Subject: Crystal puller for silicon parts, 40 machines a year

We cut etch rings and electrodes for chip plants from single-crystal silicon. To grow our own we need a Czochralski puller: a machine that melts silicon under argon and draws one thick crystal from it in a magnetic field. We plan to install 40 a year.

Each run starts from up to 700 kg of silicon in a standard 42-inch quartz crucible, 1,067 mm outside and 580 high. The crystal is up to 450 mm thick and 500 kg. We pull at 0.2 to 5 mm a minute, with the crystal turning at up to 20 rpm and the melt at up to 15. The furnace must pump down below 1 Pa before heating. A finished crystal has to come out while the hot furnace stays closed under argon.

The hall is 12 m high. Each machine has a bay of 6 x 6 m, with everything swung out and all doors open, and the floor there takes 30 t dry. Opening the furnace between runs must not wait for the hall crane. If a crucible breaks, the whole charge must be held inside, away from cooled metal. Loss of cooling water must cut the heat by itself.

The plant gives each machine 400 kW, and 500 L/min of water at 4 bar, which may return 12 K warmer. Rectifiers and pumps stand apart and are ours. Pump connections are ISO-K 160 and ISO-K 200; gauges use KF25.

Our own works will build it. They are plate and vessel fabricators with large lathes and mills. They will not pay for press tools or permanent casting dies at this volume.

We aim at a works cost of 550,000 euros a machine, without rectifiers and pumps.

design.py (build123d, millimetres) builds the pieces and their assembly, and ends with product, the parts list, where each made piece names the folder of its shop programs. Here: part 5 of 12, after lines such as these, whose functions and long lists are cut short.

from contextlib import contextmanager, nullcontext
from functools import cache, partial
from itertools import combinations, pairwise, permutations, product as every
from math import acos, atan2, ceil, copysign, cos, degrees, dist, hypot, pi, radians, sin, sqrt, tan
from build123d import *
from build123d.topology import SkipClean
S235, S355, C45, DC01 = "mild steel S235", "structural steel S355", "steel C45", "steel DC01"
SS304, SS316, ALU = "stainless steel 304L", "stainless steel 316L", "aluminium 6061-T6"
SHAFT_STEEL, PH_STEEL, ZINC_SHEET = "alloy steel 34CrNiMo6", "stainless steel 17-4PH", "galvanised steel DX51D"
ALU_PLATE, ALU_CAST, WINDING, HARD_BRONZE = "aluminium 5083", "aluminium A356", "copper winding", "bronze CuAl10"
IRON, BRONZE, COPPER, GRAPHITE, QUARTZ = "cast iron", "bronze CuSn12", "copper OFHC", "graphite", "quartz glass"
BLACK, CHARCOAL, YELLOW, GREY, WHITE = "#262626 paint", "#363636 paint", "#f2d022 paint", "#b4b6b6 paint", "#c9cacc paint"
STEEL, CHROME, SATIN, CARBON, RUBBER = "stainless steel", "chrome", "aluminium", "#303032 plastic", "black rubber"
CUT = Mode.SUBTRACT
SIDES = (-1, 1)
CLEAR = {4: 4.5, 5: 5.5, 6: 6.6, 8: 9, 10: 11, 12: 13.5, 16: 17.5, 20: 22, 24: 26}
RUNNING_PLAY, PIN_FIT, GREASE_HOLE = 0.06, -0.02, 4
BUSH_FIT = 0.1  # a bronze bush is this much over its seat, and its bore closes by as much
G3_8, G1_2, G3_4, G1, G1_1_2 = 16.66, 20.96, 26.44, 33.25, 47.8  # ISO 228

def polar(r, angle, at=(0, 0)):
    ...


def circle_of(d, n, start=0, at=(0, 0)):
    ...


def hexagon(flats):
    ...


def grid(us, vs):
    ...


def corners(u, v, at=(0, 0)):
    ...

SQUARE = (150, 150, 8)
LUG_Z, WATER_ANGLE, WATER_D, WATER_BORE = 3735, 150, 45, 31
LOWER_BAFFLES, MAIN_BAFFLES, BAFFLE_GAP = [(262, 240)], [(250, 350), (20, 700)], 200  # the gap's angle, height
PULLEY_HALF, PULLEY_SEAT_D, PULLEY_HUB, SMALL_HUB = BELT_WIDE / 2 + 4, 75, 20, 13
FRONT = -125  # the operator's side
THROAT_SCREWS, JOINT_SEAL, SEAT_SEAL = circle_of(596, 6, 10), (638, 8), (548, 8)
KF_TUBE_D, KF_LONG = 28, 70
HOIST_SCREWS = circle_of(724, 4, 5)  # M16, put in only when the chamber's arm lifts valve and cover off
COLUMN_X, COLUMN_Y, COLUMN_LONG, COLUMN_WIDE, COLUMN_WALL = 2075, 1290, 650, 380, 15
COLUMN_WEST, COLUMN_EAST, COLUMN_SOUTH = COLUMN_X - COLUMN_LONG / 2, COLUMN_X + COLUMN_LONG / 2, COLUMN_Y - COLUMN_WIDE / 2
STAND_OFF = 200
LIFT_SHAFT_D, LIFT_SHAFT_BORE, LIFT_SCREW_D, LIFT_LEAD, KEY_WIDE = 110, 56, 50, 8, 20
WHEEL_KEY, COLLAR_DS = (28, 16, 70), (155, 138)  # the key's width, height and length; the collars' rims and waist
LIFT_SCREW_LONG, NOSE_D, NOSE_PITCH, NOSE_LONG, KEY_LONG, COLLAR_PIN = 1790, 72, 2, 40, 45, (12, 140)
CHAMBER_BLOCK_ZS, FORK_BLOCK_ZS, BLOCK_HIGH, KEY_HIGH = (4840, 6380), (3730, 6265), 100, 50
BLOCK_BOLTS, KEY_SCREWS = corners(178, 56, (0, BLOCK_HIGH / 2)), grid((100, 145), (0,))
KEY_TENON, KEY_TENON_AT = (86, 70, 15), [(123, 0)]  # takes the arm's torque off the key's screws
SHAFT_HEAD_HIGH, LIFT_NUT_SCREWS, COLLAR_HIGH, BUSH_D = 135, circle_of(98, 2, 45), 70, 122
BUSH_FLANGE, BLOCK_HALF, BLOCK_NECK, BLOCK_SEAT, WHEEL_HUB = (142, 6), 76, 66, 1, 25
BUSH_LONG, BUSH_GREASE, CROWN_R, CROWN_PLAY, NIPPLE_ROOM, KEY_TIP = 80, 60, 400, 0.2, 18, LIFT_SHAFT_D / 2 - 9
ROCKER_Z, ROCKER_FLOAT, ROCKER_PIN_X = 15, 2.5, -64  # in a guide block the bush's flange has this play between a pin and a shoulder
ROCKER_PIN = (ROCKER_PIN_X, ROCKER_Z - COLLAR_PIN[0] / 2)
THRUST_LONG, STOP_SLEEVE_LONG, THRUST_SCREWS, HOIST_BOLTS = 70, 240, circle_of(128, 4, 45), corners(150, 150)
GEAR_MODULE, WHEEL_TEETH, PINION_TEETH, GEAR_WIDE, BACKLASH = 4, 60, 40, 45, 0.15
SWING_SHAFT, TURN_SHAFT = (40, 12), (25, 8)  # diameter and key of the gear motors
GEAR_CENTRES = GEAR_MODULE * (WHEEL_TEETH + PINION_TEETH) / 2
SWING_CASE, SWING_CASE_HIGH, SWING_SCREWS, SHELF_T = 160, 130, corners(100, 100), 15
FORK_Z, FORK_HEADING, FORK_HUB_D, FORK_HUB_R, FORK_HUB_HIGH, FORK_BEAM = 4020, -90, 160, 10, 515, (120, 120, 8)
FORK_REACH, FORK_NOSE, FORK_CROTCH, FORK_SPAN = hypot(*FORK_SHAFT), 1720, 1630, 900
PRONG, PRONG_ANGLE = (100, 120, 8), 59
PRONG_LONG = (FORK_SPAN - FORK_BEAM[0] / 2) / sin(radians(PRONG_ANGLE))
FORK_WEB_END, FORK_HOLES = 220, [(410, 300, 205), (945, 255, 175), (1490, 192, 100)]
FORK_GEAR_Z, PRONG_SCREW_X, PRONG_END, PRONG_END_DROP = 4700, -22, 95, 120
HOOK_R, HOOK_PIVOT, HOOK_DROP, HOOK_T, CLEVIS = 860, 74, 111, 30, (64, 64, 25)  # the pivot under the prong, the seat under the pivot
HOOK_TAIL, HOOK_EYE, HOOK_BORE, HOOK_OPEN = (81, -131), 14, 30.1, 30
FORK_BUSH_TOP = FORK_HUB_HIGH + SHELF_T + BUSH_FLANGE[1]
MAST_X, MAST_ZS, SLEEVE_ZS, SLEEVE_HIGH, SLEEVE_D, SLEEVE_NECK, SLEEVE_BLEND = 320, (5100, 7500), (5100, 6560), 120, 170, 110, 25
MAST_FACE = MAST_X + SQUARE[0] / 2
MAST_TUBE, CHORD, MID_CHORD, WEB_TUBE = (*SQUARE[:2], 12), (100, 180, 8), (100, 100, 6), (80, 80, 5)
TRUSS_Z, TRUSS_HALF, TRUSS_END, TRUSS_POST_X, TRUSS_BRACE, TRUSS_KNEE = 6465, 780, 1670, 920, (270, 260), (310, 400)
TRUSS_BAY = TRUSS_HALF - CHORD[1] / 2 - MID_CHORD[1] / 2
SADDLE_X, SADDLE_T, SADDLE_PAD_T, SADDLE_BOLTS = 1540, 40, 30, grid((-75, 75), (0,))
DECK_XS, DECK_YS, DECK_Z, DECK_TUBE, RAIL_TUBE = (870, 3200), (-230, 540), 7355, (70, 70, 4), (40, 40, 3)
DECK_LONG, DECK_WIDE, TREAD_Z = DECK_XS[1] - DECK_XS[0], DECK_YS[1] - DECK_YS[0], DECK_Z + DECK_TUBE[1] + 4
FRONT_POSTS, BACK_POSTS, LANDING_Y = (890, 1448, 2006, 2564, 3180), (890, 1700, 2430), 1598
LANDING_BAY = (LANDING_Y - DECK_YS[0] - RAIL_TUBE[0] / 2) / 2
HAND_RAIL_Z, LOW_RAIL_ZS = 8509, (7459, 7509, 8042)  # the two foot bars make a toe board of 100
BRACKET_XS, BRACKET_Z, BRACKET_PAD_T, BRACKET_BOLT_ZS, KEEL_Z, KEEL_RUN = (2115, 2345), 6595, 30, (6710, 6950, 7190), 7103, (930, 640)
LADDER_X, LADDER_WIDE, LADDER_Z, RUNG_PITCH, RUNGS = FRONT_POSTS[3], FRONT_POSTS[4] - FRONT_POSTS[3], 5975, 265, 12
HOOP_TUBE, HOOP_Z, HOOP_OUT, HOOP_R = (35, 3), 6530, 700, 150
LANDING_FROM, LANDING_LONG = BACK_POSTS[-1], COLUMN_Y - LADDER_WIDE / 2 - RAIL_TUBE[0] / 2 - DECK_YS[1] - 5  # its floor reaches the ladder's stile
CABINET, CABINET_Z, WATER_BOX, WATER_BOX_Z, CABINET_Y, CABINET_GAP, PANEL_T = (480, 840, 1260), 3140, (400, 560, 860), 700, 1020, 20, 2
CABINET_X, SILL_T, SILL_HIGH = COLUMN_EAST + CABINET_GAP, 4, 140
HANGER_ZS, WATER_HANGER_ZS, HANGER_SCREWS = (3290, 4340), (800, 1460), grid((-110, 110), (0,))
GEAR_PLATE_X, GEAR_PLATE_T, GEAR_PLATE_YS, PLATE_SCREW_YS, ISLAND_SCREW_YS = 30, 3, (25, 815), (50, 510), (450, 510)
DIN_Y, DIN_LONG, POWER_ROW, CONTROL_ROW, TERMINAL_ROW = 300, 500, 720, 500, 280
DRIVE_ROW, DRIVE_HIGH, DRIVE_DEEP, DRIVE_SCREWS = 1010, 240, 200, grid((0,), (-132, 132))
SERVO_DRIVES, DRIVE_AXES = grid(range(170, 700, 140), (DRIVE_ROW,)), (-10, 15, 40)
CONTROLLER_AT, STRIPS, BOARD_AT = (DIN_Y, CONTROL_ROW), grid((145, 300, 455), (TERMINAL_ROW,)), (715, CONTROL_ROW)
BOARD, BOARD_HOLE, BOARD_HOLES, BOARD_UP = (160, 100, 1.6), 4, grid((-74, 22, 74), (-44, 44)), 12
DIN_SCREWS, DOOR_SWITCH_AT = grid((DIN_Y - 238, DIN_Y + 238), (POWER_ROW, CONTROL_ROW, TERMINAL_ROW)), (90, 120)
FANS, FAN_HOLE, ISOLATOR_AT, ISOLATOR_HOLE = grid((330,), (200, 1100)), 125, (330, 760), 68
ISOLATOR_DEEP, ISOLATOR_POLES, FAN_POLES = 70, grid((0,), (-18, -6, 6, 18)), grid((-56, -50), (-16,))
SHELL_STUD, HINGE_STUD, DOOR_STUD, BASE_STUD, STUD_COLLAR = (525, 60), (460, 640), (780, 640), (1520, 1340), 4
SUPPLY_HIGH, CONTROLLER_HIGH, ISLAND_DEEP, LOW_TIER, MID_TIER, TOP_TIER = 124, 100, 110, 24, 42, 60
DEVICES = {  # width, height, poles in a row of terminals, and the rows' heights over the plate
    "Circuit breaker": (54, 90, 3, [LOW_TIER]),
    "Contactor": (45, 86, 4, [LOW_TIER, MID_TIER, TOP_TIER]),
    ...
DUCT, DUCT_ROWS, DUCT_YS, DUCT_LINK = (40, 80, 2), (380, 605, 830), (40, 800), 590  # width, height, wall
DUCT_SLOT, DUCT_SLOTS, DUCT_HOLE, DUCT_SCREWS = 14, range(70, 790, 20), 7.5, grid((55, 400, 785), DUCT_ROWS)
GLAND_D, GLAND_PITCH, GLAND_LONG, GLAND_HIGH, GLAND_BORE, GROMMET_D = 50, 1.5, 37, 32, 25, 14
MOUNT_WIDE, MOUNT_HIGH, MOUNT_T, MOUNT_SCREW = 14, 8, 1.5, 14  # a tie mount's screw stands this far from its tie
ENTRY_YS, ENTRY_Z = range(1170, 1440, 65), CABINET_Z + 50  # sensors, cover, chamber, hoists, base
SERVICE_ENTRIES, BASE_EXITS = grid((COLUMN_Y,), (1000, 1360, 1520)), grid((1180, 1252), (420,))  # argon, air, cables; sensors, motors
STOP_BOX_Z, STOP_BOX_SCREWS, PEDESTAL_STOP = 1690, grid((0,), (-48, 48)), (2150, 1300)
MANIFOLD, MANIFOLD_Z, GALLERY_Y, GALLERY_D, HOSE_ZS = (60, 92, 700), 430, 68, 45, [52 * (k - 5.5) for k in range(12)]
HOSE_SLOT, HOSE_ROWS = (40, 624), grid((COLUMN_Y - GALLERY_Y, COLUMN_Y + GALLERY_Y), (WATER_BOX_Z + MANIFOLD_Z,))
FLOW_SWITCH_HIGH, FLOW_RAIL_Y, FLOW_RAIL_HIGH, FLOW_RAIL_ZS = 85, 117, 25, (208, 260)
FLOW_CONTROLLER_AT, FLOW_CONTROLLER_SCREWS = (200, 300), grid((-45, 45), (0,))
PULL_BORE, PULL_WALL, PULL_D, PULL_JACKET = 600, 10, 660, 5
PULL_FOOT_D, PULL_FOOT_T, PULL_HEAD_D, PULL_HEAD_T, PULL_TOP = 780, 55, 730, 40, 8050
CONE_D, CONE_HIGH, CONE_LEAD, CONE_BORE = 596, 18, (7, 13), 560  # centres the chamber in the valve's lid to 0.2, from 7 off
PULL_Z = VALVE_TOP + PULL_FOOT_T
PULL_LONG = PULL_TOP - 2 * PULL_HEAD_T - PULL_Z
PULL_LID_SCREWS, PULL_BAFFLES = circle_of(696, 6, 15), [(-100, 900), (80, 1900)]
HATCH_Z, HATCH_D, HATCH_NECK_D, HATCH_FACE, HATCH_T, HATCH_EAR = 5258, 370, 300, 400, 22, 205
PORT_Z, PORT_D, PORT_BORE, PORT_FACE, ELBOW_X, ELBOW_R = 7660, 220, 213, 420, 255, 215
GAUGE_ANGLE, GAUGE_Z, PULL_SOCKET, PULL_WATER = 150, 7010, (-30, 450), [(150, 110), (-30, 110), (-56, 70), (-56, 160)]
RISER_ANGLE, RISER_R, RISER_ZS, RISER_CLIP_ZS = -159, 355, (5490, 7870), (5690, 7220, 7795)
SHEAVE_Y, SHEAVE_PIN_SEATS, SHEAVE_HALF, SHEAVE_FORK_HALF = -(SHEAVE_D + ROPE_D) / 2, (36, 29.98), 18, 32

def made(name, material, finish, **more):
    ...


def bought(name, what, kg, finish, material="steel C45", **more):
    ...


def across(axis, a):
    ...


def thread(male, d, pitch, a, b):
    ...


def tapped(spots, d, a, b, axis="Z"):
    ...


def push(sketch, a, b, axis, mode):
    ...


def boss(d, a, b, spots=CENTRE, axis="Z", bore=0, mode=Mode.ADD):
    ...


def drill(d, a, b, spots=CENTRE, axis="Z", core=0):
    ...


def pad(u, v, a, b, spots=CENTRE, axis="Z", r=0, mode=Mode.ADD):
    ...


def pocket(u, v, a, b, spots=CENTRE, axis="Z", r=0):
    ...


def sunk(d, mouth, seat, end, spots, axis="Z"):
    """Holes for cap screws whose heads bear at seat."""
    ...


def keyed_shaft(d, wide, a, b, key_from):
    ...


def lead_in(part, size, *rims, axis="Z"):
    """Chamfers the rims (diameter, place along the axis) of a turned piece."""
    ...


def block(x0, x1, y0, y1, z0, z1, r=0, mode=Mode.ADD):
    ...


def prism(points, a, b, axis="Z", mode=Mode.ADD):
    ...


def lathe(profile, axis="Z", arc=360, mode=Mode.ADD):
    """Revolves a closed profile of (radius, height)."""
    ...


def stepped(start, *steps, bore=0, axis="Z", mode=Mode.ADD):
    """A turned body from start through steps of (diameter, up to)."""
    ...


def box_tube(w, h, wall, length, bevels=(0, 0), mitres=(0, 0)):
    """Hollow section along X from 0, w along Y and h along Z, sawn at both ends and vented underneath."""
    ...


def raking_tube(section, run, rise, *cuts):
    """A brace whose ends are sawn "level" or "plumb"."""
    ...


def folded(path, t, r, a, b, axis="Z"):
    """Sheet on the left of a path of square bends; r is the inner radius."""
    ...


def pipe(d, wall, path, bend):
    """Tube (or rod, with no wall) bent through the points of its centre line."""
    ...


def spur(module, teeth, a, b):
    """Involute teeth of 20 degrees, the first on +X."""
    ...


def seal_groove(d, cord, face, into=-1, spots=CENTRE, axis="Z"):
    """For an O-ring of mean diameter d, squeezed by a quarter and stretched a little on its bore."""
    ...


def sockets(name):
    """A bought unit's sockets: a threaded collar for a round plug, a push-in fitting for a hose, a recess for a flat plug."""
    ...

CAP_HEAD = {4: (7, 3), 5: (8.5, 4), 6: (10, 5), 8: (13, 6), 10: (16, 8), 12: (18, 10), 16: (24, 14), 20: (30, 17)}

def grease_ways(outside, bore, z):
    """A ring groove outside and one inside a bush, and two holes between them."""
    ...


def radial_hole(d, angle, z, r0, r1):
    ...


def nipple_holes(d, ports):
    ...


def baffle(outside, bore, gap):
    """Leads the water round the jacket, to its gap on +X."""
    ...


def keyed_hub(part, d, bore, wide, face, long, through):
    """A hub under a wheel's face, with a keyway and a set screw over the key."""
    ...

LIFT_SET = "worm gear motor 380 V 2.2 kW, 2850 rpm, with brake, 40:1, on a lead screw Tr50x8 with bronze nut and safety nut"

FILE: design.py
STOP_GROOVES = [(z, z + 28) for z in range(14 - STOP_SLEEVE_LONG, -30, 42)]


@made("Stop sleeve", C45, CHROME)
def make_stop_sleeve():
    with BuildPart() as p:
        boss(105, -STOP_SLEEVE_LONG, 0, bore=60)
        drill(66, -32, 0)
        lead_in(p, 1, (66, 0))
        for a, b in STOP_GROOVES:
            drill(105, a, b, core=80)
    return p.part


def bush_seat(high):
    drill(BUSH_D, 0, high)
    drill(BUSH_FLANGE[0] + 1, 0, BUSH_FLANGE[1])


THRUST_BEARING = "tapered roller bearing 32010, 50 x 80 x 20"


@bought("Thrust cup", THRUST_BEARING, 0.25, STEEL)
def make_thrust_cup():
    with BuildPart() as p:
        lathe([(32, 0), (40, 0), (40, 20), (36, 20)])
    return p.part


@bought("Thrust cone", THRUST_BEARING, 0.2, STEEL)
def make_thrust_cone():
    with BuildPart() as p:
        lathe([(25, 0), (31.98, 0), (35.98, 20), (25, 20)])
    return p.part


@bought("Hoist motor", LIFT_SET, 51, "#85878a paint", ALU, threads=tapped(HOIST_BOLTS, 12, 0, 25))
def make_hoist_motor():
    worm = [(-60, 115)]
    with BuildPart() as p:
        pad(220, 220, 0, 205, r=12)
        for s in SIDES:
            pocket(170, 10, s * 104, s * 110, grid((0,), range(30, 190, 24)), "Y")
        boss(90, -122, 170, worm, "X")
        boss(170, 170, 190, worm, "X")
        boss(160, 190, 440, worm, "X")
        pad(170, 170, 440, 610, worm, "X", 50)
        pad(100, 90, 190, 225, [(300, -60)], r=8)
        drill(12, 0, 25, HOIST_BOLTS)
        drill(40.1, 0, 190)
        sockets("Hoist motor")
    return p.part


@made("Guide block", C45, SATIN)
def make_guide_block():
    """Its bore is crowned: the bush rocks on the crest by up to 0.02 rad, and under 2000 kg the fork's shaft slopes 0.015."""
    crest, shoulder = (BUSH_D + BUSH_FIT + CROWN_PLAY) / 2, ROCKER_Z + BUSH_FLANGE[1] + ROCKER_FLOAT
    half = [(-80, BLOCK_HALF, 6), (60, BLOCK_HALF, 20), (90, BLOCK_NECK, 20), (STAND_OFF - 30, BLOCK_NECK, 10.5), (STAND_OFF - 30, 105), (STAND_OFF + BLOCK_SEAT, 105)]
    with BuildPart() as p:
        prism([(x, -y, *r) for x, y, *r in half] + half[::-1], 0, BLOCK_HIGH)
        revolve(crown(crest, 2 * ROCKER_Z + BUSH_LONG - BLOCK_HIGH, BLOCK_HIGH, Plane.XZ, 1), Axis.Z, mode=CUT)
        drill(BUSH_FLANGE[0] + 2, 0, shoulder)
        drill(COLLAR_PIN[0] + PIN_FIT, -BLOCK_HALF, BLOCK_HALF, [ROCKER_PIN], "Y")
        drill(NIPPLE_ROOM, 0, BLOCK_HALF, [(0, ROCKER_Z + BUSH_GREASE)], "Y")
        drill(CLEAR[16], STAND_OFF - 30, STAND_OFF + BLOCK_SEAT, BLOCK_BOLTS, "X")
        pocket(KEY_TENON[0] + 1, KEY_TENON[1] + 0.06, 0, KEY_TENON[2] + 0.5, KEY_TENON_AT, r=7.5)
        drill(10, 0, 38, KEY_SCREWS)
    return p.part


def crown(half, low, high, plane, way=-1):
    """A section from the axis out to an arc of the crown's radius, which stands half from the axis at its middle; way is 1 if its ends stand further out."""
    end = half + way * (CROWN_R - sqrt(CROWN_R**2 - (high - low) ** 2 / 4))
    with BuildSketch(plane) as s:
        with BuildLine():
            ThreePointArc((end, low), (half, (low + high) / 2), (end, high))
            Polyline((end, high), (0, high), (0, low), (end, low))
        make_face()
    return s.sketch


@made("Shaft bush", BRONZE, "bronze")
def make_shaft_bush():
    """Its flange is the thrust face on which an arm swings."""
    with BuildPart() as p:
        stepped(0, BUSH_FLANGE, (BUSH_D + BUSH_FIT, BUSH_LONG), bore=LIFT_SHAFT_D + BUSH_FIT)
        lead_in(p, 1, (BUSH_D, BUSH_LONG), (LIFT_SHAFT_D, BUSH_LONG), (LIFT_SHAFT_D, 0))
        grease_ways(BUSH_D, LIFT_SHAFT_D, BUSH_GREASE)
        drill(8, 0, BUSH_D, [(0, BUSH_GREASE)], "X")  # where it rocks, it carries its own nipple
    return p.part


@made("Guide key", HARD_BRONZE, SATIN)
def make_guide_key():
    """The flanks of its tongue are crowned, so that the shaft can slope in its rocking bush."""
    root, flank = LIFT_SHAFT_D / 2, WHEEL_KEY[0] / 2 - 0.03
    half = [(root, flank), (66, flank, 10.5), (66, 35, 5), (166, 35, 8)]
    with BuildPart() as p:
        push(crown(flank, -KEY_HIGH, 0, across("X", KEY_TIP)), KEY_TIP, root, "X", Mode.ADD)
        mirror(about=Plane.XZ)
        prism([(x, -y, *r) for x, y, *r in half] + half[::-1], -KEY_HIGH, 0)
        pad(*KEY_TENON[:2], 0, KEY_TENON[2], KEY_TENON_AT, r=8)
        sunk(10, -KEY_HIGH, 21 - KEY_HIGH, KEY_TENON[2], KEY_SCREWS)
    return p.part


@made("Shaft collar", C45, CHROME)
def make_shaft_collar():
    face = BUSH_FLANGE[0] - 2
    with BuildPart() as p:
        stepped(0, (face, 2), (COLLAR_DS[0], 25), (COLLAR_DS[1], COLLAR_HIGH - 25), (COLLAR_DS[0], COLLAR_HIGH - 2), (face, COLLAR_HIGH), bore=LIFT_SHAFT_D)
        lead_in(p, 1, (LIFT_SHAFT_D, 0), (LIFT_SHAFT_D, COLLAR_HIGH))
        drill(COLLAR_PIN[0] + PIN_FIT, -face, face, [(0, COLLAR_HIGH / 2)], "Y")
    return p.part


@made("Swing wheel", C45, STEEL)
def make_swing_wheel():
    with BuildPart() as p:
        spur(GEAR_MODULE, WHEEL_TEETH, 0, GEAR_WIDE)
        drill(LIFT_SHAFT_D, 0, GEAR_WIDE)
        keyed_hub(p, 150, LIFT_SHAFT_D, WHEEL_KEY[0], 0, WHEEL_HUB, GEAR_WIDE)
    return p.part


@made("Swing pinion", C45, STEEL)
def make_swing_pinion():
    with BuildPart() as p:
        spur(GEAR_MODULE, PINION_TEETH, 0, GEAR_WIDE)
        drill(SWING_SHAFT[0], 0, GEAR_WIDE)
        keyed_hub(p, 70, *SWING_SHAFT, 0, SMALL_HUB, GEAR_WIDE)
    return p.part


SWING_MOTOR = "servo gear motor 400 W with brake, bevel and planetary 900:1, size 160, 900 Nm, keyed shaft"


@bought("Swing motor", SWING_MOTOR, 19, BLACK, IRON, threads=tapped(SWING_SCREWS, 10, 0, 22) + tapped(SWING_SCREWS, 10, SWING_CASE_HIGH, SWING_CASE_HIGH - 22))
def make_swing_motor():
    tail = [(0, SWING_CASE_HIGH / 2)]
    with BuildPart() as p:
        boss(SWING_CASE, 0, SWING_CASE_HIGH)
        pad(85, 85, 60, 110, tail, "X", 8)
        pad(60, 60, 110, 260, tail, "X", 8)
        drill(10, 0, 22, SWING_SCREWS)
        drill(10, SWING_CASE_HIGH - 22, SWING_CASE_HIGH, SWING_SCREWS)
        drill(SWING_SHAFT[0] + 0.1, 25, SWING_CASE_HIGH)
        sockets("Swing motor")
    return p.part


@bought("Swing motor shaft", SWING_MOTOR, 1.8, STEEL)
def make_swing_motor_shaft():
    with BuildPart() as p:
        keyed_shaft(*SWING_SHAFT, 25, SWING_CASE_HIGH + 75, SWING_CASE_HIGH + 6)
    return p.part


@made("Swing shelf", S355, BLACK)
def make_swing_shelf():
    with BuildPart() as p:
        prism([(-85, -85, 80), (GEAR_CENTRES + 85, -85, 15), (GEAR_CENTRES + 85, 85, 15), (-85, 85, 80)], 0, SHELF_T)
        drill(BUSH_D + 5, 0, SHELF_T)
        drill(50, 0, SHELF_T, [(GEAR_CENTRES, 0)])
        drill(CLEAR[10], 0, SHELF_T, [(GEAR_CENTRES + u, v) for u, v in SWING_SCREWS])
    return p.part


# --- Fork
FORK_TOP = (FORK_NOSE - 300, FORK_WEB_END - FORK_HUB_HIGH + 12)


FORK_NIPPLES = grid((0,), (BUSH_GREASE, FORK_BUSH_TOP - BUSH_GREASE))


@made("Fork hub", S355, BLACK)
def make_fork_hub():
    with BuildPart() as p:
        pad(FORK_HUB_D, FORK_HUB_D, 0, FORK_HUB_HIGH, r=FORK_HUB_R)
        bush_seat(FORK_HUB_HIGH)
        drill(8, 0, FORK_HUB_D / 2, FORK_NIPPLES, "Y")
    return p.part

@made("Fork beam", S355, BLACK)
def make_fork_beam():
    with BuildPart() as p:
        box_tube(*FORK_BEAM, FORK_NOSE - FORK_HUB_D / 2)
    return p.part


@made("Fork web", S355, BLACK)
def make_fork_web():
    with BuildPart() as p:
        prism([(FORK_HUB_D / 2, FORK_BEAM[1]), (FORK_NOSE, FORK_BEAM[1]), (FORK_NOSE, FORK_WEB_END), (300, FORK_HUB_HIGH - 12), (275, FORK_HUB_HIGH), (FORK_HUB_D / 2, FORK_HUB_HIGH)], -10, 10, "Y")
        for x, z, d in FORK_HOLES + [(235, 190, 45), (235, 415, 45)]:
            drill(d, -10, 10, [(x, z)], "Y")
    return p.part


@made("Fork flange", S355, BLACK)
def make_fork_flange():
    with BuildPart() as p:
        block(0, hypot(*FORK_TOP) - 3, -55, 55, 0, 12)
    return p.part


@made("Fork nose", S355, BLACK)
def make_fork_nose():
    with BuildPart() as p:
        block(0, 15, -FORK_BEAM[0] / 2, FORK_BEAM[0] / 2, 0, FORK_WEB_END + 12)
    return p.part


@made("Fork prong", S355, BLACK)
def make_fork_prong():
    with BuildPart() as p:
        box_tube(*PRONG, PRONG_LONG, mitres=(90 - PRONG_ANGLE, 0))
        drill(CLEAR[8], -PRONG[0], PRONG[0], [(PRONG_LONG + PRONG_SCREW_X, 0)], "Y")
    return p.part


@made("Prong gusset", S355, BLACK)
def make_prong_gusset():
    root = FORK_CROTCH - PRONG[0] / 2 / sin(radians(PRONG_ANGLE))
    with BuildPart() as p:
        prism([(1080, 0), (root, 0), polar(520, PRONG_ANGLE, (root, 0))], -10, 10)
    return p.part


@made("Prong end", ALU, WHITE)
def make_prong_end():
    with BuildPart() as p:
        block(0, PRONG_END, -PRONG[0] / 2, PRONG[0] / 2, -PRONG_END_DROP, PRONG[1] / 2)
        pad(PRONG[0] - 2 * PRONG[2] - 0.4, PRONG[1] - 2 * PRONG[2] - 0.4, -40, 0, axis="X", r=6)
        block(12, PRONG_END - 12, 12 - PRONG[0] / 2, PRONG[0] / 2 - 12, -PRONG_END_DROP, -45, 12, CUT)
        for s in SIDES:
            drill(8, s * 9, s * PRONG[0] / 2, [(PRONG_SCREW_X, 0)], "Y")
    return p.part


@made("Hook clevis", S355, BLACK)
def make_hook_clevis():
    """Drawn about the pivot, +X away from the furnace."""
    with BuildPart() as p:
        (wide, long, roof), cheek = CLEVIS, 31
        prism([(-long / 2, HOOK_PIVOT), (-long / 2, -cheek, 30), (long / 2, -cheek, 30), (long / 2, HOOK_PIVOT)], -wide / 2, wide / 2, "Y")
        pocket(2 * long, HOOK_T + 2, -cheek, HOOK_PIVOT - roof)
        for s, seat in zip(SIDES, SHEAVE_PIN_SEATS):
            drill(seat, 0, s * wide, axis="Y")
    return p.part


@made("Body hook", S355, WHITE)
def make_body_hook():
    """Its ramp rides over the lug as the fork sinks, and its own weight shuts it, with the seat plumb under the pivot. A pole in the eye draws it open."""
    heel, seat, (tail_x, tail_z) = HOOK_PIVOT - CLEVIS[2], -HOOK_DROP, HOOK_TAIL
    back = [(-28, heel, 3), (-16, heel, 5), (26, 16, 20), (56, -40, 30), (56, tail_z + 14, 6), (tail_x + 14, tail_z + 14, 10), (tail_x + 14, tail_z - 14, 10)]
    jaw = [(14, tail_z - 14, 8), (-24, seat + 6, 3), (-24, seat + 12, 3), (-16, seat + 12, 3), (-13, seat, 3), (22, seat, 6), (22, -42, 10), (-28, -20, 15)]
    with BuildPart() as p:
        prism(back + jaw, -HOOK_T / 2, HOOK_T / 2, "Y")
        drill(HOOK_BORE, -HOOK_T, HOOK_T, axis="Y")
        drill(HOOK_EYE, -HOOK_T, HOOK_T, [HOOK_TAIL], "Y")
    return p.part


@bought("Swivel hook", "weld-on swivel hook, 2 t", 1.2, CHROME, S355)
def make_swivel_hook():
    with BuildPart() as p:
        stepped(-105, (24, -85), (40, -65), (28, -50), (48, 0))
        with Locations(Pos(0, 0, -145) * Rot(90, 0, 0)):
            Torus(42, 9)
        block(20, 60, -15, 15, -140, -110, mode=CUT)
    return p.part


FEELER_FOLDS = ([(0, 0), (0, -190), (290, -190), (290, 0)], 8, 12)


@made("Fork feeler", SS304, STEEL)
def make_fork_feeler():
    with BuildPart() as p:
        folded(*FEELER_FOLDS, -30, 30, "Y")
    return p.part


# --- Truss arm


@made("Arm sleeve", S355, BLACK)
def make_arm_sleeve():
    with BuildPart() as p:
        boss(SLEEVE_D, 0, SLEEVE_HIGH)
        block(0, MAST_X - SQUARE[0] / 2, -SLEEVE_NECK / 2, SLEEVE_NECK / 2, 0, SLEEVE_HIGH)
        fillet(p.edges().filter_by(Axis.Z).filter_by_position(Axis.X, 1, SLEEVE_D / 2 - 1), SLEEVE_BLEND)
        bush_seat(SLEEVE_HIGH)
        drill(8, 0, -SLEEVE_D / 2, [(0, BUSH_GREASE)], "X")
    return p.part


@made("Arm mast", S355, BLACK)
def make_arm_mast():
    with BuildPart() as p:
        box_tube(*MAST_TUBE, MAST_ZS[1] - MAST_ZS[0])
    return p.part


@made("Arm chord", S355, BLACK)
def make_arm_chord():
    with BuildPart() as p:
        box_tube(*CHORD, TRUSS_END - MAST_FACE)
        drill(22, -CHORD[0], CHORD[0], corners(60, 50, (340, 0)), "Y")
    return p.part


@made("Arm middle chord", S355, BLACK)
def make_arm_middle_chord():
    with BuildPart() as p:
        box_tube(*MID_CHORD, TRUSS_END - MAST_FACE)
    return p.part


@made("Arm post", S355, BLACK)
def make_arm_post():
    with BuildPart() as p:
        box_tube(*WEB_TUBE, TRUSS_BAY)
    return p.part


@made("Arm brace", S355, BLACK)
def make_arm_brace():
    with BuildPart() as p:
        raking_tube(WEB_TUBE, *TRUSS_BRACE, "level", "plumb")
    return p.part


@made("Arm knee", S355, BLACK)
def make_arm_knee():
    with BuildPart() as p:
        raking_tube(WEB_TUBE, *TRUSS_KNEE, "plumb", "level")
    return p.part


@made("Arm web", S355, BLACK)
def make_arm_web():
    with BuildPart() as p:
        prism([(0, -90), (330, -90), (425, 0), (330, 90), (0, 90)], -5, 5, "Y")
    return p.part


@made("Saddle pad", S355, BLACK)
def make_saddle_pad():
    with BuildPart() as p:
        pad(240, 90, 0, SADDLE_PAD_T, r=5)
        drill(20, 0, SADDLE_PAD_T, SADDLE_BOLTS)
    return p.part


# --- Platform and ladder


@made("Deck rail", S235, YELLOW)
def make_deck_rail():
    with BuildPart() as p:
        box_tube(*DECK_TUBE, DECK_LONG - DECK_TUBE[0], mitres=(45, -45))
    return p.part


@made("Deck end", S235, YELLOW)
def make_deck_end():
    with BuildPart() as p:
        box_tube(*DECK_TUBE, DECK_WIDE - DECK_TUBE[0], mitres=(45, -45))
    return p.part


@made("Deck joist", S235, YELLOW)
def make_deck_joist():
    with BuildPart() as p:
        box_tube(*DECK_TUBE, DECK_WIDE - 2 * DECK_TUBE[0])
    return p.part


@made("Tread plate", S235, YELLOW)
def make_tread_plate():
    with BuildPart() as p:
        west, east, north = LANDING_FROM - DECK_XS[0], DECK_LONG - DECK_TUBE[0], DECK_WIDE + LANDING_LONG
        landing = [(east, DECK_WIDE), (east, north, 5), (west, north, 5), (west, DECK_WIDE, 5)]
        prism([(0, 0, 5), (DECK_LONG, 0, 5), (DECK_LONG, DECK_WIDE, 5), *landing, (0, DECK_WIDE, 5)], -4, 0)
    return p.part


@made("Landing beam", S235, YELLOW)
def make_landing_beam():
    with BuildPart() as p:
        box_tube(*DECK_TUBE, LANDING_Y + RAIL_TUBE[0] / 2 - DECK_YS[1])
    return p.part


BRACKET_Y = COLUMN_SOUTH - BRACKET_PAD_T - DECK_TUBE[0]


@made("Bracket upright", S235, YELLOW)
def make_bracket_upright():
    with BuildPart() as p:
        box_tube(*DECK_TUBE, DECK_Z - BRACKET_Z)
        for d, wall in ((CLEAR[16], DECK_TUBE[0]), (CAP_HEAD[16][0] + 1, -DECK_TUBE[0])):
            drill(d, 0, wall, [(z - BRACKET_Z, 0) for z in BRACKET_BOLT_ZS], "Y")
    return p.part


@made("Bracket beam", S235, YELLOW)
def make_bracket_beam():
    with BuildPart() as p:
        box_tube(*DECK_TUBE, BRACKET_Y - DECK_YS[1])
    return p.part


@made("Bracket spacer", S235, YELLOW)
def make_bracket_spacer():
    with BuildPart() as p:
        box_tube(*DECK_TUBE, BRACKET_XS[1] - BRACKET_XS[0] - DECK_TUBE[0])
    return p.part


BRACKET_STRUT = (DECK_WIDE - 2 * DECK_TUBE[0], 440)


@made("Bracket strut", S235, YELLOW)
def make_bracket_strut():
    with BuildPart() as p:
        raking_tube(DECK_TUBE, *BRACKET_STRUT, "plumb", "plumb")
    return p.part


@made("Bracket pad", S235, YELLOW)
def make_bracket_pad():
    with BuildPart() as p:
        block(-40, 40, -BRACKET_PAD_T, 0, 0, DECK_Z - BRACKET_Z)
        drill(CLEAR[16], -BRACKET_PAD_T, 0, [(0, z - BRACKET_Z) for z in BRACKET_BOLT_ZS], "Y")
    return p.part


@made("Keel post", S235, YELLOW)
def make_keel_post():
    with BuildPart() as p:
        box_tube(*DECK_TUBE, DECK_Z - KEEL_Z + 45)
    return p.part


@made("Long keel brace", S235, YELLOW)
def make_long_keel_brace():
    with BuildPart() as p:
        raking_tube(DECK_TUBE, KEEL_RUN[0], DECK_Z - KEEL_Z, "plumb", "level")
    return p.part


@made("Short keel brace", S235, YELLOW)
def make_short_keel_brace():
    with BuildPart() as p:
        raking_tube(DECK_TUBE, KEEL_RUN[1], DECK_Z - KEEL_Z, "plumb", "level")
    return p.part


@made("Railing post", S235, YELLOW)
def make_railing_post():
    with BuildPart() as p:
        box_tube(*RAIL_TUBE, HAND_RAIL_Z - RAIL_TUBE[1] / 2 - TREAD_Z)
    return p.part


@made("Front hand rail", S235, YELLOW)
def make_front_hand_rail():
    with BuildPart() as p:
        box_tube(*RAIL_TUBE, DECK_LONG - RAIL_TUBE[0], mitres=(45, -45))
    return p.part


@made("End hand rail", S235, YELLOW)
def make_end_hand_rail():
    with BuildPart() as p:
        box_tube(*RAIL_TUBE, DECK_WIDE - RAIL_TUBE[0], mitres=(45, -45))
    return p.part


@made("Back hand rail", S235, YELLOW)
def make_back_hand_rail():
    with BuildPart() as p:
        box_tube(*RAIL_TUBE, BACK_POSTS[-1] - BACK_POSTS[0] + RAIL_TUBE[0] / 2, mitres=(0, -45))
    return p.part


@made("Landing hand rail", S235, YELLOW)
def make_landing_hand_rail():
    with BuildPart() as p:
        box_tube(*RAIL_TUBE, LANDING_Y - DECK_YS[0], mitres=(45, 0))
    return p.part


def railing_bar(a, b):
    box_tube(*RAIL_TUBE, b - a - RAIL_TUBE[0])


@made("Front bar", S235, YELLOW)
def make_front_bar():
    with BuildPart() as p:
        railing_bar(*FRONT_POSTS[:2])
    return p.part


@made("Back bar", S235, YELLOW)
def make_back_bar():
    with BuildPart() as p:
        railing_bar(*BACK_POSTS[:2])
    return p.part


@made("Side bar", S235, YELLOW)
def make_side_bar():
    with BuildPart() as p:
        railing_bar(*BACK_POSTS[1:])
    return p.part


@made("Landing bar", S235, YELLOW)
def make_landing_bar():
    with BuildPart() as p:
        railing_bar(0, LANDING_BAY)
    return p.part


@made("Ladder stile", S235, YELLOW)
def make_ladder_stile():
    with BuildPart() as p:
        box_tube(*RAIL_TUBE, (RUNGS - 1) * RUNG_PITCH + 58)
    return p.part


@made("Ladder rung", S235, YELLOW)
def make_ladder_rung():
    with BuildPart() as p:
        box_tube(*RAIL_TUBE, LADDER_WIDE - RAIL_TUBE[0])
    return p.part


@made("Ladder hoop", S235, YELLOW)
def make_ladder_hoop():
    w = LADDER_WIDE / 2
    with BuildPart() as p:
        pipe(*HOOP_TUBE, [(0, -w, 0), (HOOP_OUT, -w, 0), (HOOP_OUT, w, 0), (0, w, 0)], HOOP_R)
    return p.part


# --- Cabinets, open toward +X


def shell_folds(size):
    deep, wide, _ = size
    return [(deep, wide), (0, wide), (0, 0), (deep, 0)], PANEL_T, PANEL_T


def door_folds(size):
    return [(1, 0), (22, 0), (22, size[1]), (1, size[1])], PANEL_T, PANEL_T


def cabinet_shell(size, z, hanger_zs, screw_spots, entries):
    hangers = [up - z for up in hanger_zs]
    folded(*shell_folds(size), PANEL_T, size[2] - PANEL_T)
    drill(CLEAR[12], 0, PANEL_T, [(COLUMN_Y - CABINET_Y + y, up) for y, _ in HANGER_SCREWS for up in hangers], "X")
    drill(CLEAR[6], 0, PANEL_T, screw_spots, "X")
    drill(GLAND_D + 1, 0, PANEL_T, [(y - CABINET_Y, up - z) for y, up in entries], "X")


def cabinet_door(size, low):
    folded(*door_folds(size), low, size[2])
    drill(22, 0, 22, [(45, (low + size[2]) / 2)], "X")


CABINET_SOCKETS = [(240, 1165), (240, 1090), (225, 925), (225, 885)]
PLATE_FEET = [z - CABINET_Z for z in HANGER_ZS]
PLATE_SCREWS, ISLAND_SCREWS = grid(PLATE_SCREW_YS, PLATE_FEET), grid(ISLAND_SCREW_YS, (WATER_HANGER_ZS[1] - WATER_BOX_Z,))


@made("Cabinet shell", DC01, GREY)
def make_cabinet_shell():
    wall = CABINET[1] - PANEL_T, CABINET[1]
    with BuildPart() as p:
        cabinet_shell(CABINET, CABINET_Z, HANGER_ZS, PLATE_SCREWS, grid(ENTRY_YS, (ENTRY_Z,)))
        pocket(48, 24, 0, PANEL_T, CABINET_SOCKETS, "Y")
        pocket(FAN_HOLE, FAN_HOLE, *wall, FANS, "Y")
        pocket(ISOLATOR_HOLE, ISOLATOR_HOLE, *wall, [ISOLATOR_AT], "Y")
    return p.part


@made("Cabinet end", DC01, GREY)
def make_cabinet_end():
    with BuildPart() as p:
        block(0, CABINET[0], 0, CABINET[1], 0, PANEL_T, r=4)
    return p.part


@made("Cabinet sill", DC01, GREY)
def make_cabinet_sill():
    with BuildPart() as p:
        block(-SILL_T, 0, PANEL_T, CABINET[1] - PANEL_T, PANEL_T, SILL_HIGH)
        drill(6, -SILL_T, 0, [DOOR_SWITCH_AT], "X")
    return p.part


@made("Cabinet door", DC01, GREY)
def make_cabinet_door():
    with BuildPart() as p:
        cabinet_door(CABINET, 120)
    return p.part


@bought("Cabinet socket", "snap-in panel connector, 12 poles, Mini-Fit at the back", 0.03, "black plastic", "PA6")
def make_cabinet_socket():
    with BuildPart() as p:
        pad(54, 30, -6, 0, axis="Y", r=2)
        pad(48, 24, 0, 22, axis="Y")
        pad(49.2, 10, PANEL_T, 6, axis="Y")
        sockets("Cabinet socket")
    return p.part


@made("Water box shell", DC01, WHITE)
def make_water_box_shell():
    wall, inside = (WATER_BOX[1] - PANEL_T, WATER_BOX[1]), lambda spots: [(y - CABINET_Y, z - WATER_BOX_Z) for y, z in spots]
    with BuildPart() as p:
        cabinet_shell(WATER_BOX, WATER_BOX_Z, WATER_HANGER_ZS, ISLAND_SCREWS, SERVICE_ENTRIES)
        pocket(*HOSE_SLOT, 0, PANEL_T, inside(HOSE_ROWS), "X", 15)
        drill(CLEAR[6], *wall, [(FLOW_CONTROLLER_AT[0] + u, FLOW_CONTROLLER_AT[1]) for u, _ in FLOW_CONTROLLER_SCREWS], "Y")
        pocket(140, 60, *wall, grid((90,), (45, WATER_BOX[2] - 45)), "Y", 25)  # for the site's water, argon and air
    return p.part


@made("Water box end", DC01, WHITE)
def make_water_box_end():
    with BuildPart() as p:
        block(0, WATER_BOX[0], 0, WATER_BOX[1], 0, PANEL_T, r=4)
    return p.part


@made("Water box door", DC01, WHITE)
def make_water_box_door():
    with BuildPart() as p:
        cabinet_door(WATER_BOX, 0)
    return p.part


@made("Cabinet hanger", S235, BLACK)
def make_cabinet_hanger():
    with BuildPart() as p:
        pad(530, 50, 0, CABINET_GAP, axis="X")
        drill(CLEAR[12], 0, CABINET_GAP, HANGER_SCREWS, "X")
        drill(6, 0, CABINET_GAP, [(CABINET_Y + y - COLUMN_Y, 0) for y in {*PLATE_SCREW_YS, *ISLAND_SCREW_YS}], "X")
    return p.part


DOOR_HINGE = "weld-on hinge 80 with 110 degree stop"


@bought("Hinge pin leaf", DOOR_HINGE, 0.12, GREY, S235)
def make_hinge_pin_leaf():
    with BuildPart() as p:
        stepped(-40, (16, 0), (8, 40), (14, 43))
        block(-40, 0, -10, -5, -40, 0)
    return p.part


@bought("Hinge door leaf", DOOR_HINGE, 0.07, GREY, S235)
def make_hinge_door_leaf():
    with BuildPart() as p:
        boss(16, 0.05, 39.95, bore=8.1)
        block(-8, 6, -10, -5, 0.05, 39.95)
    return p.part


@bought("Door lock", "snap-in quarter-turn lock 22", 0.02, "black plastic", "PA6")
def make_door_lock():
    with BuildPart() as p:
        stepped(-18, (22, -8), (23.2, -PANEL_T), (22, 0), (30, 5), axis="X")
        pad(8, 34, 5, 22, axis="X", r=3)
    return p.part


DISTRIBUTOR = "water distributor, 12 circuits G3/4 from G1 1/2, 10 bar: a balancing valve in each supply, a flow and temperature switch 24 V in each return, and an M12 rail that chains their contacts"


@bought("Water manifold", DISTRIBUTOR, 44, STEEL, SS304)
def make_water_manifold():
    """Its back lies on x = 0."""
    with BuildPart() as p:
        deep, wide, high = MANIFOLD
        galleries, supplies, returns = grid((deep / 2,), (-GALLERY_Y, GALLERY_Y)), grid((-GALLERY_Y,), HOSE_ZS), grid((GALLERY_Y,), HOSE_ZS)
        pad(wide, high, 0, deep, [(s * (GALLERY_Y + (wide - deep) / 2), 0) for s in SIDES], "X")
        pad(2 * GALLERY_Y, 30, 0, 20, [(0, s * (high / 2 - 15)) for s in SIDES], "X")
        for spots, neck, head, top in ((supplies, 16, 36, 48), (returns, 27, 40, FLOW_SWITCH_HIGH)):
            boss(neck, deep, deep + 25, spots, "X")
            boss(head, deep + 25, deep + top, spots, "X")
        drill(GALLERY_D, -high / 2, HOSE_ZS[-1] + 25, galleries[:1])
        drill(GALLERY_D, high / 2, HOSE_ZS[0] - 25, galleries[1:])
        drill(G3_4, 0, deep / 2, supplies + returns, "X")
        pad(24, 620, deep, deep + FLOW_RAIL_HIGH, [(FLOW_RAIL_Y, 0)], "X")
        sunk(12, deep, 25, 0, [(y, z - WATER_BOX_Z - MANIFOLD_Z) for y, _ in HANGER_SCREWS for z in WATER_HANGER_ZS], "X")
        sockets("Water manifold")
    return p.part


@bought("Flow controller", "two-channel mass flow controller for argon, 200 L/min, 24 V 10 W, face seals 1/2", 2.4, STEEL, SS316, threads=tapped(FLOW_CONTROLLER_SCREWS, 6, 0, 16))
def make_flow_controller():
    with BuildPart() as p:
        pad(130, 44, 0, 45)
        pad(90, 40, 45, 140, r=4)
        boss(22.2, -90, 90, [(0, 28)], "X")
        boss(22.2, -90, 0, [(0, 75)], "X")
        drill(8, -90, 90, [(0, 28)], "X")
        drill(8, -90, 0, [(0, 75)], "X")
        drill(6, 28, 75)
        drill(6, 0, 16, FLOW_CONTROLLER_SCREWS)
        sockets("Flow controller")
    return p.part


# --- Switchgear. A device stands on z = 0, with X along its rail and Y upward.


PLATE_SIDE = [(PANEL_T + GEAR_PLATE_T, 28), (PANEL_T + GEAR_PLATE_T, -34), (GEAR_PLATE_X, -34)]
PLATE_FOLDS = ([(x, PLATE_FEET[0] - z) for x, z in PLATE_SIDE] + [(x, PLATE_FEET[1] + z) for x, z in PLATE_SIDE[::-1]], GEAR_PLATE_T, GEAR_PLATE_T)
DRIVE_FIXINGS = [(y + u, z + v) for y, z in SERVO_DRIVES for u, v in DRIVE_SCREWS]
BOARD_POSTS = [(BOARD_AT[0] + u, BOARD_AT[1] + v) for u, v in BOARD_HOLES]


@made("Mounting plate", ZINC_SHEET, "zinc steel")
def make_mounting_plate():
    with BuildPart() as p:
        folded(*PLATE_FOLDS, *GEAR_PLATE_YS, "Y")
        drill(CLEAR[6], 0, GEAR_PLATE_X, PLATE_SCREWS, "X")
        drill(22, 0, GEAR_PLATE_X, grid([COLUMN_Y - CABINET_Y + y for y, _ in HANGER_SCREWS], PLATE_FEET), "X")
        drill(6, 0, GEAR_PLATE_X, DRIVE_FIXINGS + DIN_SCREWS + DUCT_SCREWS, "X")
        drill(BOARD_HOLE, 0, GEAR_PLATE_X, BOARD_POSTS, "X")
    return p.part


@bought("Device rail", f"top-hat rail EN 60715, 35 x 7.5 x {DIN_LONG}", 0.17, "zinc steel", ZINC_SHEET)
def make_device_rail():
    half = [(13.5, 0), (13.5, 6.5), (17.5, 6.5), (17.5, 7.5), (12.5, 7.5), (12.5, 1)]
    with BuildPart() as p:
        prism(half + [(-y, z) for y, z in half[::-1]], -DIN_LONG / 2, DIN_LONG / 2, "X")
        drill(CLEAR[6], 0, 1, {(y - DIN_Y, 0) for y, _ in DIN_SCREWS})
    return p.part


def pole_x(name, pole):
    wide, _, poles, _ = DEVICES[name]
    return (pole - 0.5 - poles / 2) * wide / poles


def wire_entries(name):
    wide, high, poles, tiers = DEVICES[name]
    for s in SIDES:
        drill(min(8, wide / poles - 1.5), s * high / 2, s * (high / 2 - 6), grid([pole_x(name, k + 1) for k in range(poles)], tiers), "Y")


def rail_device(name, deep, nose):
    """A case that clips behind the rail's lips, with a row of screw terminals above and below its nose."""
    wide, high, poles, _ = DEVICES[name]
    pad(wide, high, 4, deep)
    pad(wide, high - 40, deep, deep + nose)
    pocket(wide, 35.1, 6.5, 7.5)
    pocket(wide, 33.8, 4, 6.5)
    drill(min(7, wide / poles - 2), deep - 5, deep, grid([pole_x(name, k + 1) for k in range(poles)], (10 - high / 2, high / 2 - 10)))
    wire_entries(name)


@bought("Circuit breaker", "circuit breaker 400 V, 3 poles, C20", 0.36, "#d8d8d4 plastic", "PA6 V0")
def make_circuit_breaker():
    with BuildPart() as p:
        rail_device("Circuit breaker", 54, 20)
        pad(46, 9, 74, 84, [(0, 6)])
    return p.part


@bought("Contactor", "contactor 400 V 32 A, 3 poles and mirror contact, coil 24 V, twin terminals", 0.6, "#55585c plastic", "PA6 V0")
def make_contactor():
    with BuildPart() as p:
        rail_device("Contactor", 85, 22)
    return p.part


@bought("Power supply", "power supply 3 x 380 V to 24 V DC 20 A, with ten electronically fused outputs", 0.9, SATIN, ALU)
def make_power_supply():
    with BuildPart() as p:
        rail_device("Power supply", 124, 5)
        for s in SIDES:
            pocket(50, 4, s * (SUPPLY_HIGH / 2 - 2), s * SUPPLY_HIGH / 2, grid((0,), range(73, 110, 9)), "Y")
    return p.part


@bought("Controller", "programmable controller 24 V 25 W, fieldbus, 48 inputs, 32 outputs, 8 analogue", 1.6, "#3c4650 plastic", "PC-ABS V0")
def make_controller():
    with BuildPart() as p:
        rail_device("Controller", 66, 14)
        pocket(1.5, CONTROLLER_HIGH, 64, 80, grid(range(-80, 200, 40), (0,)))
        sockets("Controller")
    return p.part


@bought("Terminal strip", "terminal strip, 18 ways 0.2 to 10 mm2, with earth terminals, screen bar and end stops", 0.4, "#9a9c98 plastic", "PA6 V0")
def make_terminal_strip():
    with BuildPart() as p:
        rail_device("Terminal strip", 54, 4)
    return p.part


@bought("Earth stud", "weld-on earth stud M6 with contact collar, paint cap and lock nut", 0.01, STEEL, SS304)
def make_earth_stud():
    with BuildPart() as p:
        stepped(0, (14, STUD_COLLAR), (6, 16))
        prism(hexagon(10), STUD_COLLAR + 2, STUD_COLLAR + 8)
    return p.part


@bought("Servo drive", "triple-axis drive 380 V, 3 x 12 A, for servo and induction motors, with safe torque off and brake outputs", 5.5, "#55585c plastic", "PC-ABS V0")
def make_servo_drive():
    with BuildPart() as p:
        pad(*DEVICES["Servo drive"][:2], 0, DRIVE_DEEP, r=4)
        pad(100, DRIVE_HIGH + 44, 0, 4, r=6)
        drill(CLEAR[6], 0, 4, DRIVE_SCREWS)
        pocket(6, DRIVE_HIGH, 6, 14, grid(range(-50, 51, 10), (0,)))
        pocket(50, 36, DRIVE_DEEP - 2, DRIVE_DEEP, [(0, 70)], r=3)
        wire_entries("Servo drive")
        sockets("Servo drive")
    return p.part


def panel_catch(hole, deep):
    """The part of a device that passes a square cut-out and latches behind the sheet."""
    pad(hole, hole, -deep, 0)
    pad(hole + 1.2, hole / 3, -PANEL_T - 5, -PANEL_T)


@bought("Isolator", "snap-in mains inlet 380 V 32 A, 5 poles, with lockable isolator switch", 1.1, "#b8281e plastic", "PA6 V0")
def make_isolator():
    with BuildPart() as p:
        panel_catch(ISOLATOR_HOLE, ISOLATOR_DEEP)
        pad(100, 190, 0, 30, [(0, -45)], r=10)
        boss(60, 30, 40)
        pad(14, 64, 40, 62, r=5)
        boss(64, 30, 80, [(0, -92)], bore=58)
        boss(6, 30, 68, circle_of(30, 5, 90, (0, -92)))
        drill(8, -ISOLATOR_DEEP, 6 - ISOLATOR_DEEP, ISOLATOR_POLES)
    return p.part


@bought("Filter fan", "snap-in filter fan 24 V 5 W, 60 m3/h, reversible", 0.5, "#b4b6b6 plastic", "ABS V0")
def make_filter_fan():
    with BuildPart() as p:
        panel_catch(FAN_HOLE, 58)
        pad(150, 150, 0, 14, r=6)
        drill(116, -58, 4, core=45)
        pocket(122, 7, 4, 14, grid((0,), range(-54, 55, 12)))
        drill(4, -FAN_HOLE / 2, 6 - FAN_HOLE / 2, FAN_POLES, "Y")
    return p.part


@bought("Stop box", "emergency stop switch in a surface box, two break contacts 24 V in series, M12", 0.2, "#c0281e plastic", "PC V0")
def make_stop_box():
    """One within reach of whoever works under the furnace, one under the fork."""
    with BuildPart() as p:
        pad(30, 112, 0, 4, r=4)
        pad(70, 70, 0, 55, r=6)
        stepped(55, (28, 68), (40, 82))
        drill(CLEAR[6], 0, 4, STOP_BOX_SCREWS)
        sockets("Stop box")
    return p.part


SWITCH_FOOT = 7


@bought("Limit switch", "inductive limit switch 24 V, two-wire, make or break, 40 x 40, range 40, M12", 0.13, "black plastic", "PBT-GF30")
def make_limit_switch():
    with BuildPart() as p:
        block(10, 56, -20, 20, 0, 40, r=3)
        block(-10, 10, -14, 14, 0, SWITCH_FOOT)
        drill(CLEAR[6], 0, SWITCH_FOOT)
        sockets("Limit switch")
    return p.part


@bought("Cable gland", "cable gland M50 x 1.5, long thread, slit clamping insert with a hole for each cable", 0.07, "black plastic", "PA6 V0", threads=[thread(True, GLAND_D, GLAND_PITCH, (0, 0, 0), (0, 0, -GLAND_LONG))])
def make_cable_gland():
    with BuildPart() as p:
        stepped(-GLAND_LONG, (GLAND_D, 14), (54, GLAND_HIGH))
        prism(hexagon(55), 0, 8)
        stepped(-GLAND_LONG, (44, 14), (GLAND_BORE, GLAND_HIGH), mode=CUT)
    return p.part


@bought("Grommet", "slit push-in grommet for a hole of 14 and a cable of 5 to 7", 0.003, RUBBER, "rubber CR")
def make_grommet():
    with BuildPart() as p:
        stepped(-COLUMN_WALL - 2, (GROMMET_D, 0), (20, 2), bore=7)
    return p.part


@bought("Tie mount", "stainless cable tie mount 34 x 14, to weld, bond or screw on, for ties to 9 wide", 0.01, STEEL, SS304)
def make_tie_mount():
    """The cable lies on it along X, and the tie passes under its bridge."""
    half = MOUNT_WIDE / 2
    with BuildPart() as p:
        block(-MOUNT_SCREW - 6, MOUNT_SCREW, -half, half, 0, MOUNT_T, r=3)
        prism([(-8, 0), (8, 0), (8, MOUNT_HIGH, 3), (-8, MOUNT_HIGH, 3)], -half, half, "Y")
        block(-5.5, 5.5, -half, half, MOUNT_T, MOUNT_HIGH - MOUNT_T, mode=CUT)
        drill(CLEAR[6], 0, MOUNT_T, [(-MOUNT_SCREW, 0)])
    return p.part


@bought("Wiring duct", "slotted wiring duct 40 x 80 with cover, 2.7 m", 1.7, "#8d9092 plastic", "PC-ABS V0")
def make_wiring_duct():
    (wide, high, wall), (y0, y1), (z0, *_, z1) = DUCT, DUCT_YS, DUCT_ROWS
    rows, link = grid(((y0 + y1) / 2,), DUCT_ROWS), [(DUCT_LINK, (z0 + z1) / 2)]
    with BuildPart() as p:
        pad(y1 - y0, wide, 0, high, rows)
        pad(wide, z1 - z0, 0, high, link)
        pocket(y1 - y0, wide - 2 * wall, wall, high, rows)
        pocket(wide - 2 * wall, z1 - z0, wall, high, link)
        pocket(DUCT_SLOT, wide, 10, high, grid(DUCT_SLOTS, DUCT_ROWS))
        drill(DUCT_HOLE, 0, wall, DUCT_SCREWS)
    return p.part


ISLAND_PORTS = grid((0, 28), (40, 65, 90))

@bought("Valve island", "valve island 24 V 3 W, three 5/3 air valves, shut at rest, with filter regulator and 8 mm fittings", 1.3, SATIN, ALU)
def make_valve_island():
    with BuildPart() as p:
        block(-42, 42, -130, -12, 0, ISLAND_DEEP, r=4)
        block(-42, 42, -20, 10, 0, 4)
        drill(CLEAR[6], 0, 4, [(y - sum(ISLAND_SCREW_YS) / 2, 0) for y in ISLAND_SCREW_YS])
        boss(14, -142, -130, ISLAND_PORTS, "Y")
        boss(16, ISLAND_DEEP, ISLAND_DEEP + 25, [(0, -100)], bore=8)
        sockets("Valve island")
    return p.part


@made("Interlock board", "FR4", "#1f6b3a plastic")
def make_interlock_board():
    """Relays that let the drives, the heater and the lifts run only when their chains are closed."""
    with BuildPart() as p:
        pad(*BOARD[:2], 0, BOARD[2])
        drill(BOARD_HOLE, 0, BOARD[2], BOARD_HOLES)
    return p.part


@bought("Board support", "snap-in board support 12, for holes of 4", 0.001, "white plastic", "PA6 V0")
def make_board_support():
    top = BOARD_UP + BOARD[2]
    with BuildPart() as p:
        lathe([(0, -7), (1.4, -7), (2.5, -GEAR_PLATE_T), (2, -GEAR_PLATE_T), (2, 0), (4, 0), (4, BOARD_UP), (2, BOARD_UP), (2, top), (2.5, top), (1.4, top + 4), (0, top + 4)])
    return p.part


# --- Pull chamber


PULL_PORTS = [(d, angle, z - PULL_Z) for d, angle, z in ((HATCH_NECK_D, FRONT, HATCH_Z), (PORT_D, 180, PORT_Z), (KF_TUBE_D, GAUGE_ANGLE, GAUGE_Z))]


def pull_wall(outside, bore):
    boss(outside, 0, PULL_LONG, bore=bore)
    for port in PULL_PORTS:
        radial_hole(*port, 200, PULL_D)


def blend_ears(part, d, r):
    """Rounds the nooks where ears leave a disc about X."""
    fillet([e for e in part.edges().filter_by(Axis.X) if abs(hypot(e.center().Y, e.center().Z) - d / 2) < 0.01 and abs(e.center().Z) > 1], r)


@made("Pull tube", SS316, STEEL)
def make_pull_tube():
    with BuildPart() as p:
        pull_wall(PULL_BORE + 2 * PULL_WALL, PULL_BORE)
    return p.part


@made("Pull jacket", SS304, WHITE)
def make_pull_jacket():
    with BuildPart() as p:
        pull_wall(PULL_D, PULL_D - 2 * PULL_JACKET)
        radial_hole(WATER_D, *PULL_SOCKET, 200, PULL_D)
        nipple_holes(PULL_D, PULL_WATER)
        radial_hole(20, RISER_ANGLE, RISER_ZS[1] - PULL_Z, 200, PULL_D)
    return p.part


@made("Pull baffle", SS304, STEEL)
def make_pull_baffle():
    with BuildPart() as p:
        baffle(PULL_D - 2 * PULL_JACKET, PULL_BORE + 2 * PULL_WALL, BAFFLE_GAP / 2)
    return p.part


@made("Pull foot flange", SS316, CHROME)
def make_pull_foot_flange():
    with BuildPart() as p:
        r, (lead_r, lead_z) = CONE_D / 2 - 0.2, CONE_LEAD
        cone = [(CONE_BORE / 2, 10), (CONE_BORE / 2, -CONE_HIGH), (r - lead_r, -CONE_HIGH), (r, lead_z - CONE_HIGH), (r, 0)]
        lathe([*cone, (PULL_FOOT_D / 2, 0), (PULL_FOOT_D / 2, PULL_FOOT_T, 4), (PULL_BORE / 2, PULL_FOOT_T)])
        drill(CLEAR[16], 0, PULL_FOOT_T, HOIST_SCREWS)
    return p.part


@made("Pull head flange", SS316, STEEL)
def make_pull_head_flange():
    with BuildPart() as p:
        boss(PULL_HEAD_D, -PULL_HEAD_T, 0, bore=PULL_BORE)
        seal_groove(*JOINT_SEAL, 0)
        drill(12, -26, 0, PULL_LID_SCREWS)
    return p.part


GAS_AT, GAS_UP = polar(130, -30), 45
